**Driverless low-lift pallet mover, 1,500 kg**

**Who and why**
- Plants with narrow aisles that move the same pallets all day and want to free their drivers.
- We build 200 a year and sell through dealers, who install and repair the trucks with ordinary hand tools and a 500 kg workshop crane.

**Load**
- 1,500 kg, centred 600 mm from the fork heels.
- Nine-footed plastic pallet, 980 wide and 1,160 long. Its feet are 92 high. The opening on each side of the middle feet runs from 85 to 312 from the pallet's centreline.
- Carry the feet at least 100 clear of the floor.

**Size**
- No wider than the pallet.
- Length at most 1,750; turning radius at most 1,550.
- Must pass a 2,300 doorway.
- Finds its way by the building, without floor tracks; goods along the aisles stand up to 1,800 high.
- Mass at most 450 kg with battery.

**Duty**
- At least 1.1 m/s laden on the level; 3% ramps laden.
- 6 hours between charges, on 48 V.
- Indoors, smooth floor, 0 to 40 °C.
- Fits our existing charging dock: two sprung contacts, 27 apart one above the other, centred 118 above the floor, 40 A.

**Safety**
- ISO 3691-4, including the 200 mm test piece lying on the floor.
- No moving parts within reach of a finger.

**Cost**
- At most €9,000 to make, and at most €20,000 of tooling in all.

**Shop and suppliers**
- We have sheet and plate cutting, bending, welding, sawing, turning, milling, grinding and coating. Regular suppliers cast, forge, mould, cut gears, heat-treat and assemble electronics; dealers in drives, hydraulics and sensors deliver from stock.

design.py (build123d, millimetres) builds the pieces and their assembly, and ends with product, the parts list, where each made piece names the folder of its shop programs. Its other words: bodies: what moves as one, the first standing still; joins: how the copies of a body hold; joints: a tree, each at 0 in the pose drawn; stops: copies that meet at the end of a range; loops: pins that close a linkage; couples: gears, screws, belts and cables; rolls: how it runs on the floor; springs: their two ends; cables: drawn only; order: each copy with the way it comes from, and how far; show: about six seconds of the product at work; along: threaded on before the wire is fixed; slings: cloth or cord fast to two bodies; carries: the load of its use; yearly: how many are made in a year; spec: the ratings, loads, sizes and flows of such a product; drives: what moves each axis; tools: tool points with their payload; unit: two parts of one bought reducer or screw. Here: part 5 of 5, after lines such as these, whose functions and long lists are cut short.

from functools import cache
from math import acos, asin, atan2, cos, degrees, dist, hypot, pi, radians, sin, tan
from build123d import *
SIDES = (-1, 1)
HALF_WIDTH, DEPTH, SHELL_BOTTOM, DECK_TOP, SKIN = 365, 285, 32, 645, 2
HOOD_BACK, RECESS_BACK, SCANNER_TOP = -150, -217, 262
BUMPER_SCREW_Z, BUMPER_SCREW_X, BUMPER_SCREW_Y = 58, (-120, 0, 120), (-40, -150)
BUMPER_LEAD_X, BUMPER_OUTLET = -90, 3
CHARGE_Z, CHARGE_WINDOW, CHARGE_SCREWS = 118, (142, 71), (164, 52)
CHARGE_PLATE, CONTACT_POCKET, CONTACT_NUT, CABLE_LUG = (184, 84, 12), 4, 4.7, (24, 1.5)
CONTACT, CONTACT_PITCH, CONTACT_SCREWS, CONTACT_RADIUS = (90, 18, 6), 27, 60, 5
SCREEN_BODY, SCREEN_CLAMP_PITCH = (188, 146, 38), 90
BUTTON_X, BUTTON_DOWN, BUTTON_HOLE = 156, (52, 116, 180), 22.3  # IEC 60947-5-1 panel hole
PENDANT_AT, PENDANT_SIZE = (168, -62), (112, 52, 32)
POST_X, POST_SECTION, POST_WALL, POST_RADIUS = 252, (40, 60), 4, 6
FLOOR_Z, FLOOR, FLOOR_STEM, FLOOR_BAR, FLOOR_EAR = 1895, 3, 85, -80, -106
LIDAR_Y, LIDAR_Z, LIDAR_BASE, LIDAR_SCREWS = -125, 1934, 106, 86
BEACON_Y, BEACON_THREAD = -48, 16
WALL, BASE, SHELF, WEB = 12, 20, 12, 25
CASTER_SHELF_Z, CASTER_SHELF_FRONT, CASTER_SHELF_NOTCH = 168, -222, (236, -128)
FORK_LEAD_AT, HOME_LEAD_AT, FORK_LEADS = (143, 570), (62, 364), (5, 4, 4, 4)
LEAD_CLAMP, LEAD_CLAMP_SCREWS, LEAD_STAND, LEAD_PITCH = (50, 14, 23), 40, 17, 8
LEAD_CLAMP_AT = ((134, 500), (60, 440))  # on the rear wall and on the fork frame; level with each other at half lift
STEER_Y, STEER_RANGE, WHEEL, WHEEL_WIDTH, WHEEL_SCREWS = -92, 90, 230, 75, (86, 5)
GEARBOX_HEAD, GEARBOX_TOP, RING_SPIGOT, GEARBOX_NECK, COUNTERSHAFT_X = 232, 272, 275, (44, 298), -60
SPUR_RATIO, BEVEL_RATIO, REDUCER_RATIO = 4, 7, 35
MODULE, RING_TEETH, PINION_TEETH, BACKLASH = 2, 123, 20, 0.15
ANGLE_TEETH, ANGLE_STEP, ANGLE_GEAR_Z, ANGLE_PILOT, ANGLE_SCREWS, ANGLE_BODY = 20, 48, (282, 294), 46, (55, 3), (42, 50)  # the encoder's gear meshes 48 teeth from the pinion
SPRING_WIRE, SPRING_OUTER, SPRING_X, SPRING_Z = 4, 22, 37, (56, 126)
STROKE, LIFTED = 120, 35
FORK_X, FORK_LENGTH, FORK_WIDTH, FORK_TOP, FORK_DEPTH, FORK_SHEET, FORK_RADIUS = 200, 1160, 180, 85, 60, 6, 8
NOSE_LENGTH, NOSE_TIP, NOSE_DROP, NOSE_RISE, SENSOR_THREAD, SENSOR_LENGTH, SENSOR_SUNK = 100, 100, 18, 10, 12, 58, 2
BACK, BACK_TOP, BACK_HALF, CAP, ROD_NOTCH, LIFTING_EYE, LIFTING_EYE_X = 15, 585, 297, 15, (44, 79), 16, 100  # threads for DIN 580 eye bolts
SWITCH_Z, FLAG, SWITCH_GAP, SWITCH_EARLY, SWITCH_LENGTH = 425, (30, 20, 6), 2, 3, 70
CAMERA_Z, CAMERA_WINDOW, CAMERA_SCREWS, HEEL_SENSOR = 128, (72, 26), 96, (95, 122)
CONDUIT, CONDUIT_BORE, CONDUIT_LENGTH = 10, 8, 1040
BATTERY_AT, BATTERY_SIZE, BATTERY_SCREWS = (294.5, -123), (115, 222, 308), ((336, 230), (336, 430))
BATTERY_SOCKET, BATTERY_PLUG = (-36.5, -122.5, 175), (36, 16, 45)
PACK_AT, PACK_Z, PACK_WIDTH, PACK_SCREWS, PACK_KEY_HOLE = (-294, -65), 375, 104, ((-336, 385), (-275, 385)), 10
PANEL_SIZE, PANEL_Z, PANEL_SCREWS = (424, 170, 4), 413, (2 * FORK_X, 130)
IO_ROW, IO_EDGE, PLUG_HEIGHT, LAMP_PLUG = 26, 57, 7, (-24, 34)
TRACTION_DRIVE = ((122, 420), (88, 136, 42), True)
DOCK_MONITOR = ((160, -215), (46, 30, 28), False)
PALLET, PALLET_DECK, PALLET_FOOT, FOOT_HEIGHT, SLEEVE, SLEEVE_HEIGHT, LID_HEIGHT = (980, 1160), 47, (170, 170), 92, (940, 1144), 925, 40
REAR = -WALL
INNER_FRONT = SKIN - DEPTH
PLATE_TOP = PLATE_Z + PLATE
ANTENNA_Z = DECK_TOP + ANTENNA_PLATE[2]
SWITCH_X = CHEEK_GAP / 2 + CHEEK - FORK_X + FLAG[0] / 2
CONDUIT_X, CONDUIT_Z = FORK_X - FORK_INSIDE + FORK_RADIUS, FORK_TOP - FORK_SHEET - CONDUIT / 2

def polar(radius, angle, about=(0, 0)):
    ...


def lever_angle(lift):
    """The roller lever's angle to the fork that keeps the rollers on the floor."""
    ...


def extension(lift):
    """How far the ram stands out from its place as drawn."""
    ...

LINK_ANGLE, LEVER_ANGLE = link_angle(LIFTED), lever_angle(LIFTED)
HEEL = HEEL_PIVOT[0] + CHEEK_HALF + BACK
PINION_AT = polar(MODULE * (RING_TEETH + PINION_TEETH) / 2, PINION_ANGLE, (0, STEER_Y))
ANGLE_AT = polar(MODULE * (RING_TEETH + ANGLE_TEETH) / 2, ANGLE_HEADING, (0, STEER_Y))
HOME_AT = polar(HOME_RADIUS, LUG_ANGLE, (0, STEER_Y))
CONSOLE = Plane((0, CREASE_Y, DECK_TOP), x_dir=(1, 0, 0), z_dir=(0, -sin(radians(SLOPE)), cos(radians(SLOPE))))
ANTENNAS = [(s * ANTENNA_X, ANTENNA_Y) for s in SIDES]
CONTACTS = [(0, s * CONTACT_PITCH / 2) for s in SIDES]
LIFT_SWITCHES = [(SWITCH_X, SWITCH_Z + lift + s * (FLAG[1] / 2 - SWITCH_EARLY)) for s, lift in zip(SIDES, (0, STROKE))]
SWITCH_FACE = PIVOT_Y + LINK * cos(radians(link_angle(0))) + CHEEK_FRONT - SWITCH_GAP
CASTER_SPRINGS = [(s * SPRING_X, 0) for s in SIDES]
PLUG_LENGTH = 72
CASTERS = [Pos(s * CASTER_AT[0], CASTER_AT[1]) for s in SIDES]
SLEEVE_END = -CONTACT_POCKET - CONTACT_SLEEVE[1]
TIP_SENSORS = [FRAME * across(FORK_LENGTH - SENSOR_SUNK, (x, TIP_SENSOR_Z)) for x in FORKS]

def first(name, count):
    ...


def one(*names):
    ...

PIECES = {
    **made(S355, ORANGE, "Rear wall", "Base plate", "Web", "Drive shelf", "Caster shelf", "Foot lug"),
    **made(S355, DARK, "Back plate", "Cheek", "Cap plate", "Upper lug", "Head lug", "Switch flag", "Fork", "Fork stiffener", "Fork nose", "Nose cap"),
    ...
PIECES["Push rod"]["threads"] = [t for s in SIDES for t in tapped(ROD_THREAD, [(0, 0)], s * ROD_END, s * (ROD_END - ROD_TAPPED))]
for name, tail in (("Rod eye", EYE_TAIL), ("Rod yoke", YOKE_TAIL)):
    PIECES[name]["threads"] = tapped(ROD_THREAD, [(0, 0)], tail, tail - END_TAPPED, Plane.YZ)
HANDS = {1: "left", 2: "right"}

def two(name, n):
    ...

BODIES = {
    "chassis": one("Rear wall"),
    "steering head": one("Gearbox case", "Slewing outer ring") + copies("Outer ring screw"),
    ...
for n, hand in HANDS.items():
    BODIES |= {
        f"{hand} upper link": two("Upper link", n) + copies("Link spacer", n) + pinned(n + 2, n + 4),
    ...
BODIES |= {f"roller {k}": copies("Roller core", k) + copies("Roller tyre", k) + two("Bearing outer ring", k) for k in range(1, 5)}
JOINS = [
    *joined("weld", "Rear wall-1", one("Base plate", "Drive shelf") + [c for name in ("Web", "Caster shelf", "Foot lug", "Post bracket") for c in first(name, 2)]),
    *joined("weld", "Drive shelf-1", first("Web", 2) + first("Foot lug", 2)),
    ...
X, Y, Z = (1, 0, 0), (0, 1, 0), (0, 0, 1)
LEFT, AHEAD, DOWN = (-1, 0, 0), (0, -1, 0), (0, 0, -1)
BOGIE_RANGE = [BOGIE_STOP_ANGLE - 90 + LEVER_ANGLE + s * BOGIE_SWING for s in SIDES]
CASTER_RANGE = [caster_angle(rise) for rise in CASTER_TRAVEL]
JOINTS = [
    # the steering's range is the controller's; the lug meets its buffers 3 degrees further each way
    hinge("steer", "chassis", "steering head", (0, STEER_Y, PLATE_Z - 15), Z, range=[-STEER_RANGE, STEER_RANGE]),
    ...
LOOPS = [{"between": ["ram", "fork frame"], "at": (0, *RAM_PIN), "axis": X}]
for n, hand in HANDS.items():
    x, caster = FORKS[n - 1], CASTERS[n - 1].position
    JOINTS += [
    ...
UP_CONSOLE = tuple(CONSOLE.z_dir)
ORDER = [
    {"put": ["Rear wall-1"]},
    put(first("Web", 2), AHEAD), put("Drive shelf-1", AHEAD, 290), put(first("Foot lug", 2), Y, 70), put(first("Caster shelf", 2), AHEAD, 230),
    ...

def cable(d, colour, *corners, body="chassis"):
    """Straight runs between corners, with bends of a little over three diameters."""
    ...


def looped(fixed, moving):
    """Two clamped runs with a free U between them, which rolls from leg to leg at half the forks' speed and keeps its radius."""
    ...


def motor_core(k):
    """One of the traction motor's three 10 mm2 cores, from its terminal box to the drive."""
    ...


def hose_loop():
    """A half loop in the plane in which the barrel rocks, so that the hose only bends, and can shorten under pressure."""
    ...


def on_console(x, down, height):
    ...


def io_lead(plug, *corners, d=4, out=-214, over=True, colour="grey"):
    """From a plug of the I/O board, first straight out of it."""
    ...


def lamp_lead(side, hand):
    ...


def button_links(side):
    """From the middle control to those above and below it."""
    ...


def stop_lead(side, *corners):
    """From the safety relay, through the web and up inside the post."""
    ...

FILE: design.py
def to_forks(lane, inside, *corners):
    """Drag-chain lead: through the rear wall, in a hanging loop of 48 radius from clamp to clamp, then over and down the back plate."""
    (x, z), ((wall_x, wall_z), (frame_x, frame_z)) = FORK_LEAD_AT, LEAD_CLAMP_AT
    shift, bunched, turn = LEAD_PITCH * (lane - 1.5), x + 5 * (lane - 1.5), LIFTED + frame_z + 50 - LEAD_PITCH * lane
    fixed = inside((bunched, -60, z), (bunched, LEAD_STAND, z), (bunched, LEAD_STAND, z - 25), (wall_x + shift, LEAD_STAND, wall_z + 15), (wall_x + shift, LEAD_STAND, wall_z - 10))
    return looped(fixed, cable(FORK_LEADS[lane], "grey", (frame_x + shift, LOOP_Y, LIFTED + frame_z - 10), (frame_x + shift, LOOP_Y, turn), (DOWN_LANES[lane], DOWN_Y, turn), *corners, body="fork frame"))


def tip_lead(side, lane, *corners):
    """From the safety relay; behind the cross shaft, through the back plate and the conduit, past the lever and the rollers."""
    x, z, sensor, start = side * CONDUIT_X, LIFTED + CONDUIT_Z, TIP_SENSORS[side > 0].position, (-108 - 6 * side, -212)
    return to_forks(lane, lambda *way: cable(4, "yellow", (*start, 491), (*start, 507), (-70, -166 - 3 * side, 507), (140 - 3 * side, -166 - 3 * side, 507), *way),
                    *corners, (x, DOWN_Y, LIFTED + 140), (x, DOWN_Y, z), (x, HEEL + CONDUIT_LENGTH + 12, z), (sensor.X, sensor.Y - 76, sensor.Z), (sensor.X, sensor.Y - SENSOR_LENGTH, sensor.Z))


def coiled(d, radius, turns, spine):
    """A coiled cord along a smooth line, four points to the turn."""
    line, through = Edge.make_spline([Vector(*p) for p in spine]), []
    side = Vector(*X)
    for k in range(4 * turns + 1):
        along = line.tangent_at(k / 4 / turns)
        side = (side - along * side.dot(along)).normalized()
        spoke, onward = (side * cos(a) + along.cross(side) * sin(a) for a in (k * pi / 2, (k + 1) * pi / 2))
        way = (onward * (2 * pi * radius) + along * (line.length / turns)).normalized()
        through.append(["chassis", [round(v, 2) for v in line.position_at(k / 4 / turns) + spoke * radius], [round(v, 4) for v in way]])
    return {"d": d, "finish": "black rubber", "through": through}


OVER_PANEL, LEAD_END = PANEL_Z + PANEL_SIZE[1] / 2 + 14, SWITCH_FACE - SWITCH_LENGTH
LOOP_Y, DOWN_Y, DOWN_LANES = HEEL - BACK - LEAD_STAND, HEEL - BACK - 10, (128, 120, 112, 104)
PLUG_Y, PLUG_TOP = BATTERY_AT[1] + BATTERY_SOCKET[1], CASTER_SHELF_Z + SHELF + BATTERY_SOCKET[2] + BATTERY_PLUG[2]
MONITOR_TOP = SHELL_BOTTOM + BASE + DOCK_MONITOR[1][2]
DRIVE_TOP, DRIVE_FACE = TRACTION_DRIVE[0][1] + TRACTION_DRIVE[1][1] / 2, REAR - TRACTION_DRIVE[1][2] + 8
LUG_Y, LUG_X = INNER_FRONT - SLEEVE_END + 4.5, CONTACT_SCREWS / 2 + CABLE_LUG[0]
CORD = coiled(3, 10, 24, [on_console(196, 150, 18), on_console(172, 128, 50), on_console(140, 62, 48), on_console(112, 6, 26), (84, -84, DECK_TOP + 17)])
CORD["through"] = [["chassis", on_console(BUTTON_X, BUTTON_DOWN[2], PLUG_LENGTH), UP_CONSOLE], ["chassis", on_console(176, 176, 88), X], ["chassis", on_console(200, 168, 50), tuple(-CONSOLE.z_dir)],
                   *CORD["through"], ["chassis", (PENDANT_AT[0] - PENDANT_SIZE[0] / 2, PENDANT_AT[1], DECK_TOP + 16), X]]

# Supply rails; the 48 V leads are rated 125 C
#   48 V, battery 40 Ah, 80 A fuse, 2 x 25 mm2: through the two-pole main contactor to the traction drive (40 A, 100 A peak; to its motor 3 x 10 mm2) and to the
#     branch fuses: 15 A for the steering drive (12 A, 30 A peak, 2 x 1.5 mm2), 30 A for the pump's start contactor (20 A, 2 x 4 mm2).
#     The precharge unit, on the 10 A fuse, bridges the main contactor and fills the drives' capacitors at 2.5 A before it closes
#   48 V, charging contacts, 40 A, 2 x 10 mm2: through the two-pole charge contactor, which keeps the bars dead, and a 50 A fuse to the battery.
#     The dock monitor sees the dock's probe voltage on the bars and reports "docked". Then, with the brake closed and no stop pressed, the safety relay feeds that
#     contactor's coil through the battery's charge-enable contact, and the charger sees the battery and starts. The truck leaves only when the mirror contact
#     shows the contactor open again. A flat truck is charged at the battery's plug
#   24 V, converter 8 A on the 10 A fuse, switched on by the key: computer, safety relay, I/O board and both drives' logic, which keep their count through
#     every stop; the computer feeds screen, lidar and camera
# Traction motor and its encoder: traction drive. Steering motor and its encoder: steering drive. Angle encoder: safety relay
# Brake: its only feed is a two-pole safe output of the safety relay, which also reads its release switch; the drive merely asks for it over CAN
# Emergency stop, latched until the upper black button resets it: stop buttons, bumper, overspeed, steering angles that differ. The safety relay drops the brake,
#   both drives' torque, the lowering valve, and the main and charge contactors, whose mirror contacts it checks
# Protective stop, not latched: obstacle scanner, and both fork-tip sensors when the forks lead. The motor brakes, and at standstill, or if it slows too little,
#   the relay takes its torque off and drops the brake; the contactor stays in, and the truck goes on by itself 2 s after the field is clear
# The relay picks the scanner's field by the traction encoder's speed and the angle encoder's steering angle, which it compares with the steering motor's encoder.
#   It allows the short docking field under 0.1 m/s only, and limits travel forks first to 0.3 m/s (ISO 3691-4)
# With the selector at manual, the pendant's enabling switch overrides scanner and bumper at 0.3 m/s. The brake's release screws free a dead truck for towing,
#   and the relay allows no drive while they are in; the knob on the power pack lowers its load
# I/O board outputs: lamps, beacon, speaker, lowering valve, pump contactor, fan, precharge, start lamp
# I/O board inputs: two lift switches, steering zero, overload (pressure switch), docked, heel sensor, console controls, pendant
# CAN: computer to traction drive, I/O board, steering drive, safety relay and battery. All ways are hidden but the pendant's, the beacon's and the lidar's
# Fixed runs are tied into looms and end in keyed plugs; ties and plugs are left out, and a lead with several cores is one line
CABLES = [
    # 48 V
    cable(10, "red", (266, PLUG_Y, PLUG_TOP), (266, PLUG_Y, 452), (160, -252, 437), (160, -210, 437)),
    cable(10, "black", (250, PLUG_Y, PLUG_TOP), (250, PLUG_Y, 436), (147, -252, 423), (147, -210, 423)),
    cable(10, "red", (116, -210, 437), (116, -269, 437), (100, -269, 353), (100, -234, 353)),
    cable(10, "black", (101, -210, 423), (101, -269, 423), (88, -269, 353), (88, -234, 353)),
    *(cable(10, colour, (x, -234, 388), (x, -269, 388), (x, -269, 440), (over, -264, 500), (over, -262, 543), (over, -140, 543), (end, -96, 460), (end, DRIVE_FACE - 8, 460))
      for colour, x, over, end in (("black", 69, 112, 117), ("red", 81, 124, 137))),
    cable(10, "red", (72, -221, 343), (72, -221, 308), (-110, -221, 308), (-194, -250, 269), (-194, -206, 269)),
    cable(10, "black", (98, -221, 343), (98, -221, 294), (30, -232, 294), (-110, -234, 298), (-206, -264, 269), (-206, -206, 269)),
    cable(9, "black", (-203, -206, 231), (-203, -252, 231), (-294, -200, 310), (-294, -200, 458), (-294, -140, 458)),
    cable(6, "black", (-194, -206, 231), (-194, -234, 231), (-174, -219, 268), (-174, -219, 328), (-174, -210, 343)),
    cable(7, "red", (129, -210, 437), (129, -268, 437), (140, -268, 388), (140, -234, 388)),
    cable(7, "black", (136, -210, 423), (136, -258, 423), (166, -258, 388), (166, -234, 388)),
    cable(7, "black", (162, -222, 343), (162, -222, 300), (162, LUG_Y, 230), (162, LUG_Y, CHARGE_Z + CONTACTS[0][1]), (LUG_X, LUG_Y, CHARGE_Z + CONTACTS[0][1])),
    cable(7, "red", (148, -222, 343), (148, -222, CHARGE_Z + CONTACTS[1][1]), (105, LUG_Y, CHARGE_Z + CONTACTS[1][1]), (LUG_X, LUG_Y, CHARGE_Z + CONTACTS[1][1])),
    cable(4, "red", (171, -224, MONITOR_TOP), (171, -224, 343)),  # dock monitor's sense leads
    cable(5, "black", (163, -210, 423), (163, -230, 423), (207, -234, 410), (207, -234, 269), (207, -206, 269)),  # precharge
    cable(5, "black", (193, -206, 269), (193, -232, 269), (193, -232, 322), (125, -232, 322), (125, -208, 366), (108, -208, 366)),
    cable(5, "black", (170, -196, 430), (194, -196, 430), (194, -198, 465), (172, -198, 465)),
    # 24 V
    io_lead("supply", (92, -236, 455), (92, -216, 455), d=5, out=-236),
    cable(5, "grey", (150, -198, 493), (150, -198, 517), (100, -176, 517), (100, -54, 517), (100, -54, 536)),
    cable(5, "grey", (100, -195, 493), (100, -195, 520), (-110, -195, 520), (-110, -195, 491)),
    cable(4, "grey", (113, -34, 536), (113, -34, DRIVE_TOP)),  # the drives' logic
    cable(4, "grey", (-160, -200, 451), (-160, -200, 431)),
    cable(3, "grey", *(on_console(x, BUTTON_DOWN[2], -36) for x in (10.5 - BUTTON_X, -122)), (-104, -226, 503), (118, -226, 505), (118, -204, 508), (118, -204, 493)),  # key to converter
    # motors
    *(motor_core(k) for k in (-1, 0, 1)),
    cable(6, "green", (29, STEER_Y, 544), (87, STEER_Y, 544), (87, STEER_Y, 470), (87, DRIVE_FACE, 470)),
    cable(6, "orange", (-136, -205, 423), (-84, -205, 423), (-84, -141, 423), (PINION_AT[0] + 30, -141, 423)),
    cable(4, "green", (-136, -198, 429), (-82, -198, 433), (-82, -141, 433), (-82, -141, 502), (PINION_AT[0] + 26, -141, 502)),
    # stop circuit
    stop_lead(-1, (-165, -200, 491), (-165, -200, 512), (-176, -168, 512)),
    stop_lead(1, (-95, -200, 491), (-95, -200, 510), (176, -190, 510)),
    cable(4, "yellow", (BUMPER_LEAD_X, -DEPTH - BUMPER_OUTLET, BUMPER_SCREW_Z), (BUMPER_LEAD_X, -246, BUMPER_SCREW_Z), (-150, -246, BUMPER_SCREW_Z), (-150, -262, 280), (-150, -256, 458), (-150, -238, 458)),
    cable(5, "yellow", (-15, -249, SCANNER_TOP), (-15, -249, 284), (-128, -258, 284), (-128, -258, 458), (-128, -238, 458)),
    cable(4, "yellow", (-100, -238, 458), (-100, -256, 458), (-60, -240, 385), (30, -220, 385), (62, -220, 385)),
    cable(4, "yellow", (-150, -200, 451), (-150, -200, 431)),
    cable(4, "yellow", (-125, -205, 491), (-125, -205, 526), (-60, -186, 526), (150, -186, 526), (150, -30, 504), (150, -30, DRIVE_TOP)),
    cable(5, "yellow", (-103, -219, 491), (-103, -219, 535), (-103, -166, 541), *((*polar(r, 240, (0, STEER_Y)), 520) for r in (72, 50))),  # brake
    cable(4, "yellow", (-112, -220, 491), (-112, -220, 526), (-92, -204, 526), (190, -204, 526), (190, -212, 385), (175, -212, 385)),  # charge contactor's coil and mirror contact
    cable(4, "grey", (262, -206, 488), (262, -206, 505), (216, -206, 505), (216, -206, 362), (175, -206, 362)),  # the battery's charge-enable contact
    cable(3, "yellow", *(on_console(x, BUTTON_DOWN[0], -36) for x in (BUTTON_X - 10.5, 134)), (134, -186, 532), (-140, -186, 532), (-140, -195, 512), (-140, -195, 491)),  # reset
    cable(3, "yellow", *(on_console(-BUTTON_X, BUTTON_DOWN[1], depth) for depth in (-44, -59)), (-BUTTON_X, -212, 512), (-BUTTON_X, -212, 491)),  # selector
    cable(3, "yellow", *(on_console(x, BUTTON_DOWN[2], -40) for x in (BUTTON_X - 10.5, 126)), (104, -231, 501), (-92, -231, 501), (-92, -231, 491)),  # enabling switch
    cable(4, "green", (-133, -205, 491), (-133, -205, 521), (-60, -179, 521), (143, -179, 521), (143, -22, 504), (143, -22, DRIVE_TOP)),  # encoders
    cable(5, "green", (*ANGLE_AT, PLATE_TOP + ANGLE_BODY[1]), (*ANGLE_AT, 400), (90, -152, 470), (90, -152, 549), (-112, -152, 549), (-112, -204, 543), (-138, -226, 543), (-138, -226, 491)),
    cable(4, "green", (-142, -200, 451), (-142, -200, 431)),
    tip_lead(-1, 2, (DOWN_LANES[2], DOWN_Y, LIFTED + 182), (-CONDUIT_X, DOWN_Y, LIFTED + 182)),
    tip_lead(1, 1, (DOWN_LANES[1], DOWN_Y, LIFTED + 200)),
    # data
    cable(4, "purple", (110, -24, 536), (110, -24, DRIVE_TOP)),
    io_lead("CAN in", (IO_EDGE + 12, -210, 520), (85, -24, 520), (85, -24, 536)),
    io_lead("CAN out", (-100, -222, 414), (-118, -210, 414), (-136, -210, 414), out=-222),
    cable(4, "purple", (-168, -200, 451), (-168, -200, 431)),
    cable(4, "purple", (290, -38, 488), (290, -38, 504), (250, -44, 505), (222, -44, 513), (106, -48, 513), (106, -48, 536)),
    cable(5, "blue", (15, -249, SCANNER_TOP), (15, -249, 300), (46, -244, 340), (72, -224, 470), (72, -212, 516), (72, -45, 516), (72, -45, 536)),
    # the screen's and the antennas' leads have 300 of slack: they are plugged from above while the shell stands 200 ahead of its place
    cable(6, "black", on_console(-45, 70, -SCREEN_BODY[2]), (-45, -124, 543), (-110, -100, 600), (-215, -100, 600), (-215, -36, 600), (-55, -36, 600)),
    *(cable(2.5, "black", (x, y, ANTENNA_Z - 12), (x, y, 624), (x, -78, 624), (s * 190, -78, 624), (s * 190, -78, 596), (x, -78, 596), (x, -60, 596)) for s, (x, y) in zip(SIDES, ANTENNAS)),
    cable(6, "black", (92, -46, 536), (92, -40, 514), (POST_X - 8, -40, 514), (POST_X - 8, -44, FLOOR_Z + 30), (196, -80, FLOOR_Z + 12), (135, -84, FLOOR_Z + 9), (100, LIDAR_Y, FLOOR_Z + 9), (0, LIDAR_Y, FLOOR_Z + 12), (0, LIDAR_Y, LIDAR_Z)),
    to_forks(0, lambda *way: cable(5, "grey", (95, -60, 556), (95, -92, 556), (135.5, -92, FORK_LEAD_AT[1]), *way),
             (DOWN_LANES[0], LOOP_Y, LIFTED + 170), (0, LOOP_Y, LIFTED + 170), (0, LOOP_Y, LIFTED + CAMERA_Z + 12.5)),
    # I/O board, outputs
    lamp_lead(-1, "left"), lamp_lead(1, "right"),
    io_lead("beacon", (-76, -226, 470), (-76, -210, 518), (-120, -180, 518), (-178, -180, 518), (-178, -52, 518), (8 - POST_X, -52, 518), (8 - POST_X, -52, FLOOR_Z + 30),
            (-205, -82, FLOOR_Z + 8), (-115, -84, FLOOR_Z + 8), (-64, BEACON_Y, FLOOR_Z + 30), (0, BEACON_Y, FLOOR_Z + 30), (0, BEACON_Y, FLOOR_Z + 10), out=-226, colour="black"),
    io_lead("speaker", (-46, -222, 400), (-46, -196, 371), (-60, -196, 371), d=3, out=-222),
    io_lead("valve", (-114, -260, 458), (-114, -238, 458), out=-260),
    cable(4, "grey", (-163, -238, 458), (-163, -258, 458), (-210, -248, 415), (-280, -220, 415), (-284, -148, 415), (-284, -148, PACK_Z + 18)),
    io_lead("pump", (-210, -266, 440), (-284, -220, 482), (-284, -140, 482), out=-268),
    io_lead("fan", (52, -222, 400), (52, -198, 394), (40, -198, 394), d=3, out=-222),
    io_lead("precharge", (56, -268, 300), (200, -236, 231), (200, -206, 231), out=-268),
    # I/O board, inputs
    io_lead("forks down", (-82, -170, OVER_PANEL), (SWITCH_X, -74, OVER_PANEL), (SWITCH_X, -74, LIFT_SWITCHES[0][1]), (SWITCH_X, LEAD_END, LIFT_SWITCHES[0][1])),
    io_lead("forks up", (-76, -170, OVER_PANEL + 6), (SWITCH_X, -80, LIFT_SWITCHES[1][1]), (SWITCH_X, LEAD_END, LIFT_SWITCHES[1][1])),
    io_lead("steering zero", (HOME_LEAD_AT[0], -170, OVER_PANEL), (HOME_LEAD_AT[0], -34, OVER_PANEL), (HOME_LEAD_AT[0], -34, HOME_LEAD_AT[1]),
            (HOME_LEAD_AT[0], 8, HOME_LEAD_AT[1]), (*HOME_AT, HOME_LEAD_AT[1]), (*HOME_AT, GEARBOX_TOP + 2 + SWITCH_LENGTH)),
    io_lead("overload", (-190, -272, 472), (-253, -225, PACK_Z), (-253, -154, PACK_Z), out=-274, over=False),
    io_lead("docked", (46, -276, 290), (180, -252, 200), (180, -206, 130), (180, -206, MONITOR_TOP), out=-276, over=False),
    to_forks(3, lambda *way: io_lead("heel", (150, -174, OVER_PANEL), *way), (DOWN_LANES[3], DOWN_Y, LIFTED + 156), (HEEL_SENSOR[0], HEEL - SENSOR_LENGTH - 15, LIFTED + 156),
             *((HEEL_SENSOR[0], HEEL - SENSOR_LENGTH - back, LIFTED + HEEL_SENSOR[1]) for back in (15, 1))),
    *(io_lead(f"{hand} console", (x, -186, 522), on_console(x, BUTTON_DOWN[1], -36), on_console(s * (BUTTON_X - 10.5), BUTTON_DOWN[1], -36)) for s, x, hand in zip(SIDES, (-122, 132), HANDS.values())),
    *button_links(-1), *button_links(1),
    CORD,
    cable(1.5, "black", on_console(BUTTON_X, BUTTON_DOWN[2] + 14.5, 3), (BUTTON_X - 3, -DEPTH - 3, 530), (BUTTON_X - 6, -DEPTH - 7, 515)),
    # pressure hose EN 857 1SC DN6, 225 bar, least radius 75, 310 between its ferrules
    hose_loop(),
]


def lifting(start, end, steps, **also):
    """The forks go from one height to another while the bogies stay level on the floor."""
    heights = [start + (end - start) * k / steps for k in range(1, steps + 1)]
    return [{"move": {"lift": extension(h), **{f"{hand} bogie": LEVER_ANGLE - lever_angle(h) for hand in HANDS.values()}, **also}, "seconds": 1.2 / steps, "steady": True} for h in heights]


SET_DOWN = FOOT_HEIGHT - FORK_TOP  # the lift at which the pallet's feet meet the floor

product = {
    "name": "Autonomous forklift pallet mover",
    "yearly": 200,
    "pieces": PIECES,
    "bodies": BODIES,
    "joins": JOINS,
    "joints": JOINTS,
    "loops": LOOPS,
    "stops": [
        *({"joint": "lift", "at": extension(h), "between": one("Cylinder ram", "Cylinder barrel")} for h in (0, STROKE)),
        *({"joint": f"{hand} bogie", "at": at, "between": [f"Bogie plate-{2 * n}", f"Stop pin-{2 * n}"]} for n, hand in HANDS.items() for at in BOGIE_RANGE),
        *({"joint": f"{hand} caster arm", "at": at, "between": [f"Caster arm-{n}", f"Caster fork-{n}"]} for n, hand in HANDS.items() for at in CASTER_RANGE),
    ],
    "couples": [
        {"follows": "countershaft", "drive": "drive", "ratio": BEVEL_RATIO, "between": one("Gearbox countershaft", "Gearbox output"), "unit": True},
        {"follows": "traction rotor", "drive": "countershaft", "ratio": -SPUR_RATIO, "between": one("Gearbox pinion", "Gearbox countershaft"), "unit": True},
        {"follows": "steering pinion", "drive": "steer", "ratio": -RING_TEETH / PINION_TEETH, "between": one("Steering pinion", "Slewing outer ring")},
        {"follows": "steering rotor", "drive": "steering pinion", "ratio": REDUCER_RATIO, "between": one("Reducer input", "Reducer output"), "unit": True},
        {"follows": "angle gear", "drive": "steer", "ratio": -RING_TEETH / ANGLE_TEETH, "between": one("Angle gear", "Slewing outer ring")},
    ],
    # traction: 5 N m x 28 x 0.9, 1.29 m/s; steering: 1.27 N m x 215.25 x 0.85; lift: 45 ram at 120 bar and at the relief valve's 130, held by the check valve
    "drives": [
        {"joint": "drive", "by": one("Traction stator", "Traction rotor"), "rated": 125, "peak": 300, "speed": 642, "brake": True, "with": "steer"},
        {"joint": "steer", "by": one("Steering stator", "Steering rotor"), "rated": 230, "peak": 400, "speed": 84},
        {"joint": "lift", "by": one("Cylinder barrel", "Cylinder ram"), "rated": 19000, "peak": 20700, "speed": 30, "brake": True},  # its brake is the check valve
    ],
    "tools": [{"on": "Fork-1", "at": (0, HEEL + 600, FORK_TOP + LIFTED), "payload_kg": 1500}],
    # wire 4, 22 outside, 12.5 coils, 80 free: each caster bears 400 N as drawn and 790 N at the top of its travel
    "springs": [{"copy": spring, "from": [f"{hand} caster arm", tuple(CASTERS[n - 1].position + (*at, SPRING_Z[0]))], "to": [f"{hand} caster fork", tuple(CASTERS[n - 1].position + (*at, SPRING_Z[1]))]}
                for n, hand in HANDS.items() for spring, at in zip(two("Caster spring", n), CASTER_SPRINGS)],
    "rolls": {"along": AHEAD, "driven_by": "drive",
              "wheels": [["drive", "Drive tyre-1"], *([f"roller {k}", f"Roller tyre-{k}"] for k in range(1, 5)), *([f"{hand} caster wheel", f"Caster wheel-{n}"] for n, hand in HANDS.items())]},
    "slings": [["Curtain-1", "chassis", "fork frame"]],
    "cables": CABLES,
    "order": ORDER,
    "show": [
        {"light": True, "seconds": 0.2},
        *lifting(LIFTED, STROKE, 4),
        {"move": {"steer": -70}, "seconds": 0.6},
        {"move": {"steer": 0}, "seconds": 0.6},
        {"move": {"drive": 540}, "seconds": 2},
        *lifting(STROKE, SET_DOWN, 4),
    ],
    "carries": [{"on": first("Fork", 2), "newtons": 14700}],
    # 280 W is the mean of a shift: 95 standing, travel for 60% of the time (480 laden, 100 empty) and 20 lifts an hour
    "spec": {"grams": 388000, "volts": 48, "watts": 280, "run_hours": 6, "use": "vehicle, indoor", "celsius": [0, 40]},
}
